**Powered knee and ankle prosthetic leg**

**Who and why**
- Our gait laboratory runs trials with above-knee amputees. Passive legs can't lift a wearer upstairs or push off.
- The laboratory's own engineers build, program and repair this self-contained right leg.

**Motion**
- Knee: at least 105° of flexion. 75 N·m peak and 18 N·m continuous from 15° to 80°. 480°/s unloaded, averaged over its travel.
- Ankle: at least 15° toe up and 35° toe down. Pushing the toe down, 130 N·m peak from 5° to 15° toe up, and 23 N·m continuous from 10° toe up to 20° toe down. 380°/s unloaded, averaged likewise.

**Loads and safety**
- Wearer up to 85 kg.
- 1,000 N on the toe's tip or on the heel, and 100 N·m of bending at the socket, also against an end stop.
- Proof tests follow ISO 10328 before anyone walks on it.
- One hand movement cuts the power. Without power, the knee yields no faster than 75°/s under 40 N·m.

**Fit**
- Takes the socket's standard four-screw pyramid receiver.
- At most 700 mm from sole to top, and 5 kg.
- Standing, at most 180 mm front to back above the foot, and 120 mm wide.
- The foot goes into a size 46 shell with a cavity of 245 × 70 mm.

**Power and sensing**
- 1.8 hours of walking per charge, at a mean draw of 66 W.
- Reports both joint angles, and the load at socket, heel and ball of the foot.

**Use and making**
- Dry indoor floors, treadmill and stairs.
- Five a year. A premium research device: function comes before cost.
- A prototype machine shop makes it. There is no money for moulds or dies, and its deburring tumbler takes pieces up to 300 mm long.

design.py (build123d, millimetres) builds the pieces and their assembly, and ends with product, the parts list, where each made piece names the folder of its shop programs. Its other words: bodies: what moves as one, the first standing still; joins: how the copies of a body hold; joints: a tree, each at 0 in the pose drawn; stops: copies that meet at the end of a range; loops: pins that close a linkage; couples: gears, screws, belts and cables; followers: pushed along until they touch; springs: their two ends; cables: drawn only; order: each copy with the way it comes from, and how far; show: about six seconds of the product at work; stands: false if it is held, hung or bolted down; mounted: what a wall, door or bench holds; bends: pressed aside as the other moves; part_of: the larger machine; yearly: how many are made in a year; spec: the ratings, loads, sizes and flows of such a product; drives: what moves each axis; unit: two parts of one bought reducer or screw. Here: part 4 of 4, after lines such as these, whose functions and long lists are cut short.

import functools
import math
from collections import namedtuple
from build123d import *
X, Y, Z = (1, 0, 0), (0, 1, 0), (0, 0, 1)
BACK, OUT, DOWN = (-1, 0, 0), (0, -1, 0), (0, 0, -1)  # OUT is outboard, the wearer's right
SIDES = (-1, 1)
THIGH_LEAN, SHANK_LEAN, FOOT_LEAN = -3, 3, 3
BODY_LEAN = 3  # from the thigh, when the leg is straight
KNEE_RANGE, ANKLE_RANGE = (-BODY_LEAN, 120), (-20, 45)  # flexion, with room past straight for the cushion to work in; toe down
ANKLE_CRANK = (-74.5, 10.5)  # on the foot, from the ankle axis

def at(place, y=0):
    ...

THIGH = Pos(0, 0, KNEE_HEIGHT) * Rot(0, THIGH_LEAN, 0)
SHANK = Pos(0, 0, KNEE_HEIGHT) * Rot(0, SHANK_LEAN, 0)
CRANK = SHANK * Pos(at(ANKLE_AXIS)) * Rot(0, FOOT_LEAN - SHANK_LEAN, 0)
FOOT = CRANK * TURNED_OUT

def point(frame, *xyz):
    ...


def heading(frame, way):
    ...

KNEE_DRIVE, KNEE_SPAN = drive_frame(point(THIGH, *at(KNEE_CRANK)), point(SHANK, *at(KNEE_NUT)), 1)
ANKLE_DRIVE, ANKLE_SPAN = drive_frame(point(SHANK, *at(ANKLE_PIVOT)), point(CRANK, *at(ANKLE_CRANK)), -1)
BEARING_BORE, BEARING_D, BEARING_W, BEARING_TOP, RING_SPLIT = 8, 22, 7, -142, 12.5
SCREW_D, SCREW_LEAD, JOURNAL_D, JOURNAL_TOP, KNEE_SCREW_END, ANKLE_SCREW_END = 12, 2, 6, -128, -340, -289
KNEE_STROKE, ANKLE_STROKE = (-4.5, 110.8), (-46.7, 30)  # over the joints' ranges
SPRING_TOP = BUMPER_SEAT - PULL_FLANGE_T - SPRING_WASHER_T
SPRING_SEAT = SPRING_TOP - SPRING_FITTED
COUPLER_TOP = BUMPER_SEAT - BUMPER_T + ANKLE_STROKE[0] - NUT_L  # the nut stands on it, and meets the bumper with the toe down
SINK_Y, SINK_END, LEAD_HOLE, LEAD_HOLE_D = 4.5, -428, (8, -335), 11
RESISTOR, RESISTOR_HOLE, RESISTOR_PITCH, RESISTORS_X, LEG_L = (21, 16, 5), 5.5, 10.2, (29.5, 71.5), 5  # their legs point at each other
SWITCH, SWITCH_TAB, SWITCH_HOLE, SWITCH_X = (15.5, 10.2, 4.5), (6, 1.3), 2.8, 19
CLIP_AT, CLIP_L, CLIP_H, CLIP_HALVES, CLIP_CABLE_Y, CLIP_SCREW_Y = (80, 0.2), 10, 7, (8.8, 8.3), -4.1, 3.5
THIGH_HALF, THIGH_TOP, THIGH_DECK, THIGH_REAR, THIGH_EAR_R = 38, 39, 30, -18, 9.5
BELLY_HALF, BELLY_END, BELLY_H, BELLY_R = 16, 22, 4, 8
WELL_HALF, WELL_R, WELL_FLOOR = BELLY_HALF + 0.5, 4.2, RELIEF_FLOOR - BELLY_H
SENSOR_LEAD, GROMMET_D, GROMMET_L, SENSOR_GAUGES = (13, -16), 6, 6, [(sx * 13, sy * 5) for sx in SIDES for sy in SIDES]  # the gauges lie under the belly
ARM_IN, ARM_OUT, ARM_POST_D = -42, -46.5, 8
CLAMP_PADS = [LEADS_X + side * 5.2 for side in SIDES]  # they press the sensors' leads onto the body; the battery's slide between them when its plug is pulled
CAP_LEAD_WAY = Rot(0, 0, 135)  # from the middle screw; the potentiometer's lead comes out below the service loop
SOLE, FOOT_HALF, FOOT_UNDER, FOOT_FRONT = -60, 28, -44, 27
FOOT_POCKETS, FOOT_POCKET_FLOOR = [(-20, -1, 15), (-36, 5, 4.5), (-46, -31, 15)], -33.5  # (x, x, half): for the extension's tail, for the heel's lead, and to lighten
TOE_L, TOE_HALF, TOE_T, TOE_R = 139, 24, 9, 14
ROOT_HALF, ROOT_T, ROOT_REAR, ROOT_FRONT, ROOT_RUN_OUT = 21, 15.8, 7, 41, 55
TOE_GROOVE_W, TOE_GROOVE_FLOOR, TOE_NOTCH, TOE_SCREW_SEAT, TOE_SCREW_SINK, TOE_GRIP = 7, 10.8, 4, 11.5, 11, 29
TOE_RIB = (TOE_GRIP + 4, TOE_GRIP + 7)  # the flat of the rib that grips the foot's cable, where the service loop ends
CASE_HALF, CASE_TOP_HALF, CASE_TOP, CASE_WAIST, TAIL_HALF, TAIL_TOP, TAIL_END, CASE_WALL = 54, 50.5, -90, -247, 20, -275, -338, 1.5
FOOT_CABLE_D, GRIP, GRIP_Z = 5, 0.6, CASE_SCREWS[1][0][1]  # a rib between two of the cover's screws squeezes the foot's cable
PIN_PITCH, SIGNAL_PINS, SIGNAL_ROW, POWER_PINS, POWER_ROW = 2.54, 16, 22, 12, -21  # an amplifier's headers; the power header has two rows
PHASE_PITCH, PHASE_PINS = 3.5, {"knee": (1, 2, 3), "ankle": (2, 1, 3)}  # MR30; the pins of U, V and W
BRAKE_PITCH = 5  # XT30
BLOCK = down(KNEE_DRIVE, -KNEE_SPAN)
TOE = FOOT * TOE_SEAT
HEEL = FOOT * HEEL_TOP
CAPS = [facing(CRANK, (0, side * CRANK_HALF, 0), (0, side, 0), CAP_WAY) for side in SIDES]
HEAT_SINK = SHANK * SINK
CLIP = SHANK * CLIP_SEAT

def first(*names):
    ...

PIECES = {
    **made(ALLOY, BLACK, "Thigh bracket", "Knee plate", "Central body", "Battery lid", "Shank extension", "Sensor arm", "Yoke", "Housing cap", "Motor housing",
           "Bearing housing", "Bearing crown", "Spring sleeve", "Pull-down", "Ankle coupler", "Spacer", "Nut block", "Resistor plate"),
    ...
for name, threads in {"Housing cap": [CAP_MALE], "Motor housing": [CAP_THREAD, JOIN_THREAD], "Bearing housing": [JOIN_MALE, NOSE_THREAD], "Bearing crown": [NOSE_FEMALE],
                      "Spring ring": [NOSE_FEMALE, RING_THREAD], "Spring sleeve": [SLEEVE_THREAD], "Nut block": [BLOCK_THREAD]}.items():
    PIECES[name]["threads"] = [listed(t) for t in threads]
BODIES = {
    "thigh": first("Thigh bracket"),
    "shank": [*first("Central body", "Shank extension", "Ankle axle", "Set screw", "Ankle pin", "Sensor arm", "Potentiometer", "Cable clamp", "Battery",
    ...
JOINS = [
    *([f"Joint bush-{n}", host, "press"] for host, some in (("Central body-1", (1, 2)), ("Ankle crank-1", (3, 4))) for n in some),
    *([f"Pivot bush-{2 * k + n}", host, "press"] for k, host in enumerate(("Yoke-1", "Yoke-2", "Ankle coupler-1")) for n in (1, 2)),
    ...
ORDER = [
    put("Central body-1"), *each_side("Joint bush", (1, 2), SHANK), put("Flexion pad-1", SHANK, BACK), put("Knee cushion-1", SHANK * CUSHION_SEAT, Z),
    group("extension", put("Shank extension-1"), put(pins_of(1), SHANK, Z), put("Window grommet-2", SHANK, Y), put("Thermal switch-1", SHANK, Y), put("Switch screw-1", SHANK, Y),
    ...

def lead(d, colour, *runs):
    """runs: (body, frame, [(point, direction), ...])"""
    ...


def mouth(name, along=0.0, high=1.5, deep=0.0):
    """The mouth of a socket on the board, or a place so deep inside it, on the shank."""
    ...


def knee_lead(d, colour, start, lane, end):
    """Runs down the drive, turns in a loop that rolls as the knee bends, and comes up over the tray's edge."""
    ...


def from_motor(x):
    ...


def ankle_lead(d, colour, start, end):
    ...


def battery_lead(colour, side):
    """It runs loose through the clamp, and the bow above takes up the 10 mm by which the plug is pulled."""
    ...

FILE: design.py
def sink_lead(d, start, lane, hole, stops):
    """Runs down the case's tail beside the foot's cable, and through the grommet in the extension's web. lane: its (x, y) in the tail; hole: its (x, z) from the grommet's middle."""
    x, z = LEAD_HOLE[0] + hole[0], LEAD_HOLE[1] + hole[1]
    return lead(d, "black", ("shank", SHANK, [(start, DOWN), ((*start[:2], CASE_WAIST + 7), DOWN), ((lane[0], lane[1] - 4, -254 - 1.5 * lane[0]), (0, 0.2, -1)), ((*lane, -276), DOWN), ((*lane, -328), DOWN),
                                             ((x, -15, z), Y), ((x, SINK_Y, z), Y)]),
                ("shank", HEAT_SINK, stops))


def brake_lead(side):
    """Passes the thermal switch and the upper resistor, and is soldered to a leg of both resistors."""
    beside, high = -side * (RESISTOR[1] / 2 + 1.1), RESISTOR[2] / 2
    return sink_lead(1.8, mouth("brake", side * BRAKE_PITCH / 2, 2.6, 7), (4.8 + side, -25.2), (1.8 * side, 0.5),
                     [((8, beside, high), X), ((RESISTORS_X[0] + RESISTOR[0] - RESISTOR_HOLE, beside, high), X), ((sum(RESISTORS_X) / 2, -side * RESISTOR_PITCH / 2, high), (1, side, 0))])


def switch_lead(side):
    return sink_lead(1, mouth("thermal switch", side * 0.6), (4.8 + 0.6 * side, -27.2), (0.7 * side, -1.8),
                     [((SWITCH_X + SWITCH_HOLE - SWITCH[0] - LEG_L + 1, -side * PIN_PITCH, SWITCH[2] / 2), X)])


def in_groove(x, y, d):
    """A lead's place on the floor of the toe beam's groove."""
    return x, y, TOE_GROOVE_FLOOR + d / 2


PHASES = ("red", "black", "white")
# Rails: battery 29.6 V, 40 A fuse, 1 milliohm shunt, solid-state relay of 5 milliohms, then each servo amplifier (12 A, 25 A peak) by a 2 milliohm shunt; pulling the battery plug cuts everything.
#   Braking charges the battery. If that takes no more, a chopper holds the motors' rail to 38 V with the two brake resistors (2.8 ohm, 520 W, two 1 mm2 leads), and a suppressor clips its spikes.
#   The relay is held on by the controller, through the resistors' thermal switch (two thin leads). Whenever it isn't, three transistors short the knee's motor,
#   even without a battery, and the knee yields slowly: about 50 degrees a second under 40 N m.
#   From the battery by converters that bear 72 V: 5 V 0.5 A and twice 15 V 0.25 A; from these, +-12 V (bridge amplifiers), 10 V (load cells, limited by its regulator) and 3.3 V (controller).
#   Each sensor has its 5 V through a resistor of its own (Hall sensors 47 ohm, bridges and potentiometers 100), so that a chafed core draws 0.1 A at most and stops only that sensor.
# Knee and ankle motor: its servo amplifier, three 1 mm2 phase leads (red U, black V, white W) and a Hall cable. Knee and ankle load cell: a bridge amplifier, one screened cable.
# Moment sensor: a bridge amplifier, one cable. Knee potentiometer: an analogue input, one cable. Toe, heel and ankle potentiometer: the foot cable.
# A buzzer and the lamp behind the top vent warn of a low battery or a fault. No mechanical brake, fan or stop button.
CABLES = [
    battery_lead("red", 1), battery_lead("black", -1),
    *(knee_lead(1.8, colour, from_motor(5 - 2 * pin), 6 - 2 * pin, mouth("knee motor", PHASE_PITCH * (pin - 2), 2.6, 7)) for pin, colour in zip(PHASE_PINS["knee"], PHASES)),
    knee_lead(1.8, "#8f8fb5", from_motor(-3), -2, mouth("knee sensors", 2)),
    knee_lead(1.6, "white", [((-7.5, -9.8, -19.5), (-0.6, -0.8, 0)), ((-12.8, -16.2, -28), DOWN), ((-6, -20.5, -46), DOWN)], -4, mouth("knee sensors", -2.5)),
    *(ankle_lead(1.8, colour, [((0, 14.9, -50.5 + 2.5 * pin), Y)], mouth("ankle motor", PHASE_PITCH * (pin - 2), 2.6, 7)) for pin, colour in zip(PHASE_PINS["ankle"], PHASES)),
    ankle_lead(1.8, "#8f8fb5", [((0, 14.9, -39), Y)], mouth("ankle sensors", -2)),
    ankle_lead(1.6, "white", [((0, 12.4, -19.5), Y), ((0, 21.5, -24.5), (0, 1, -1))], mouth("ankle sensors", 2.5)),
    *map(brake_lead, SIDES), *map(switch_lead, SIDES),
    # the moment sensor's lead passes behind the knee axle, so that bending the knee slackens it
    lead(1.6, "white", ("thigh", THIGH, [((*SENSOR_LEAD, THIGH_TOP - BELLY_H), DOWN), ((*SENSOR_LEAD, WELL_FLOOR - GROMMET_L), DOWN), ((18, -25, 18.5), OUT), ((18, -31, 18.5), OUT), ((11, -37.5, 14.5), (-1, 0, -0.5))]),
         ("shank", SHANK, [((-10.5, -35.5, -1), DOWN), ((-1, -33, -16), (1, 0, -0.9)), ((CLAMP_PADS[1], -30, -30), (0, 0.4, -1)), ((CLAMP_PADS[1], -25, -44), DOWN), ((CLAMP_PADS[1], -25, -57), DOWN),
                           ((15, -35, -82), DOWN), (mouth("moment"), DOWN)])),
    lead(1.6, "white", ("shank", SHANK, [((-4.5, ARM_IN, -4.5), (0, 1, -1.2)), ((-2.5, -37, -22), (0, 0.4, -1)), ((CLAMP_PADS[0], -25, -44), DOWN), ((CLAMP_PADS[0], -25, -58), DOWN),
                                         ((-16, -32, -77), (-1, -0.2, -0.4)), ((-29, -34, -91), DOWN), (mouth("knee angle"), DOWN)])),
    # The foot's cable is a loose braided sleeve round three separate 1.6 mm leads, one for each sensor; shrink tube fills it out to 5 mm at the grips. Its service loop hangs free between the clip and the toe cover's rib, bows outboard above the ankle cap, and flattens as the toe goes down.
    lead(FOOT_CABLE_D, "black", ("shank", SHANK, [(mouth("foot", 0, 2.5), DOWN), ((0, -26.3, -266), DOWN), ((0, -26.3, -330), DOWN), ((1, -15, -351), (0.15, 1.1, -1))]),
         ("shank", CLIP, [((x, y, FOOT_CABLE_D / 2), X) for x, y in ((-52, -6.5), (-CLIP_L / 2, CLIP_CABLE_Y), (0, CLIP_CABLE_Y))]),
         ("shank", SHANK, [((20, -17, -446.5), (0.45, -1.7, -1)), ((33.5, -30.5, -464), (0.7, 0, -1))]),
         ("foot", CRANK, [((18, -14.5, 1.5), (-0.05, 0.9, -1)), ((24, -4.5, -17.5), (0.85, 0.2, -1))]), ("foot", TOE, [(in_groove(x, 0, FOOT_CABLE_D), X) for x in TOE_RIB])),
    lead(1.5, "black", ("foot", CAPS[0] * CAP_LEAD_WAY, [((r, 0, 2.3), X) for r in (8.3, 14)]), ("foot", CRANK, [((18, -18.5, -9), (0.15, 1, -0.65))]),
         ("foot", TOE, [((10.5, -6.5, 20.5), (-0.1, 1, -0.35)), ((14.5, -1, 14.5), (1, 0, -0.85)), *[(in_groove(x, -2.7, 1.5), X) for x in (TOE_GRIP - 6, TOE_GRIP + 7)]])),
    lead(1.5, "black", ("foot", TOE, [*[(in_groove(x, 2.7, 1.5), BACK) for x in (TOE_GRIP + 7, ROOT_REAR)], ((1.5, 1, 7), DOWN)]),
         ("foot", FOOT, [((-3, 1, FOOT_POCKET_FLOOR + 0.9), BACK), ((-34, 0, FOOT_POCKET_FLOOR + 0.9), BACK), ((-50, 5, -22), (-1, 0.3, 0.1))]), ("foot", HEEL, [((9, -6, 0.5), (0.3, 0, -1))])),
]

KNEE_AT, ANKLE_AT = THIGH.position, CRANK.position
KNEE_BENT, TOE_DOWN = SHANK_LEAN - THIGH_LEAN - BODY_LEAN, FOOT_LEAN
TURNS_PER_MM = 360 / SCREW_LEAD
product = {
    "name": "Powered knee and ankle prosthesis",
    "yearly": 5,
    "pieces": PIECES,
    "bodies": BODIES,
    "joins": JOINS,
    "joints": [
        {"name": "knee", "type": "hinge", "on": "thigh", "moves": "shank", "at": KNEE_AT, "axis": Y, "range": [a - KNEE_BENT for a in KNEE_RANGE]},
        {"name": "ankle", "type": "hinge", "on": "shank", "moves": "foot", "at": ANKLE_AT, "axis": Y, "range": [a - TOE_DOWN for a in ANKLE_RANGE]},
        {"name": "knee swing", "type": "hinge", "on": "thigh", "moves": "knee drive", "at": KNEE_DRIVE.position, "axis": Y},
        {"name": "knee stroke", "type": "slide", "on": "knee drive", "moves": "knee nut", "at": BLOCK.position, "axis": heading(KNEE_DRIVE, DOWN), "range": list(KNEE_STROKE)},
        {"name": "knee rotor", "type": "hinge", "on": "knee drive", "moves": "knee screw", "at": point(KNEE_DRIVE, 0, 0, BEARING_TOP), "axis": heading(KNEE_DRIVE, Z)},
        {"name": "ankle swing", "type": "hinge", "on": "shank", "moves": "ankle drive", "at": ANKLE_DRIVE.position, "axis": Y},
        {"name": "ankle stroke", "type": "slide", "on": "ankle drive", "moves": "coupler", "at": point(ANKLE_DRIVE, 0, 0, COUPLER_TOP), "axis": heading(ANKLE_DRIVE, DOWN), "range": list(ANKLE_STROKE)},
        {"name": "ankle rotor", "type": "hinge", "on": "ankle drive", "moves": "ankle screw", "at": point(ANKLE_DRIVE, 0, 0, BEARING_TOP), "axis": heading(ANKLE_DRIVE, Z)},
        {"name": "spring travel", "type": "slide", "on": "ankle drive", "moves": "pull-down", "at": point(ANKLE_DRIVE, 0, 0, SPRING_SEAT), "axis": heading(ANKLE_DRIVE, DOWN), "range": [0, ANKLE_STROKE[1]]},
    ],
    "stops": [{"joint": "knee", "at": KNEE_RANGE[0] - KNEE_BENT, "between": first("Thigh bracket", "Central body")},
              {"joint": "knee", "at": KNEE_RANGE[1] - KNEE_BENT, "between": first("Thigh bracket", "Flexion pad")},
              {"joint": "ankle", "at": ANKLE_RANGE[0] - TOE_DOWN, "between": first("Shank extension", "Ankle crank")},
              {"joint": "ankle", "at": ANKLE_RANGE[1] - TOE_DOWN, "between": first("Ankle ball nut", "Bumper")}],
    "bends": [first("Knee cushion", "Thigh bracket")],  # toe up, the ankle's spring is the cushion: it takes 7 J in the last 5 degrees
    "loops": [{"between": ["knee nut", "shank"], "at": BLOCK.position, "axis": Y}, {"between": ["coupler", "foot"], "at": point(CRANK, *at(ANKLE_CRANK)), "axis": Y}],
    "couples": [{"follows": f"{side.lower()} rotor", "drive": f"{side.lower()} stroke", "ratio": TURNS_PER_MM, "between": first(f"{side} ball screw", f"{side} ball nut"), "unit": True}
                for side in ("Knee", "Ankle")],
    "followers": [{"joint": "spring travel", "between": first("Lip ring", "Ankle coupler"), "toward": -1}],
    "springs": [{"copy": "Ankle spring-1", "from": ["ankle drive", point(ANKLE_DRIVE, 0, 0, SPRING_SEAT)], "to": ["pull-down", point(ANKLE_DRIVE, 0, 0, SPRING_TOP)]}],
    # The motor gives 0.12 N m continuously and 0.51 N m at 25 A: 340 and 1450 N through a screw of 90%, at 460 mm/s unloaded. Rated torques and speeds are on the mean arms, 54 and 67 mm.
    "drives": [{"joint": "knee", "by": first("Motor stator", "Motor rotor"), "rated": 18, "peak": 75, "speed": 480, "brake": False},
               {"joint": "ankle", "by": ["Motor stator-2", "Motor rotor-2"], "rated": 23, "peak": 130, "speed": 380, "brake": False}],
    "cables": CABLES,
    "order": ORDER,
    "show": [{"move": {"knee": knee, "ankle": ankle}, "seconds": seconds} for knee, ankle, seconds in
             ((18, -21, 0.8), (42, 22, 0.6), (65, -5, 0.5), (18, -19, 0.5), (0, 0, 0.5), (18, -20, 0.5), (112, 40, 1.3), (18, -19, 1.0), (0, 0, 0.5))],
    "stands": False,
    "mounted": first("Pyramid"),
    "part_of": "above-knee prosthesis with its socket",
    "spec": {"grams": 3960,
             "volts": 29.6, "watts": 66, "run_hours": 1.8,
             "loads": [{"on": "Toe beam-1", "newtons": 1000, "way": Z, "at": point(TOE, TOE_L - 1, 0, 0)}, {"on": "Heel beam-1", "newtons": 1000, "way": Z, "at": point(FOOT, -77, 0, SOLE)}]},
}
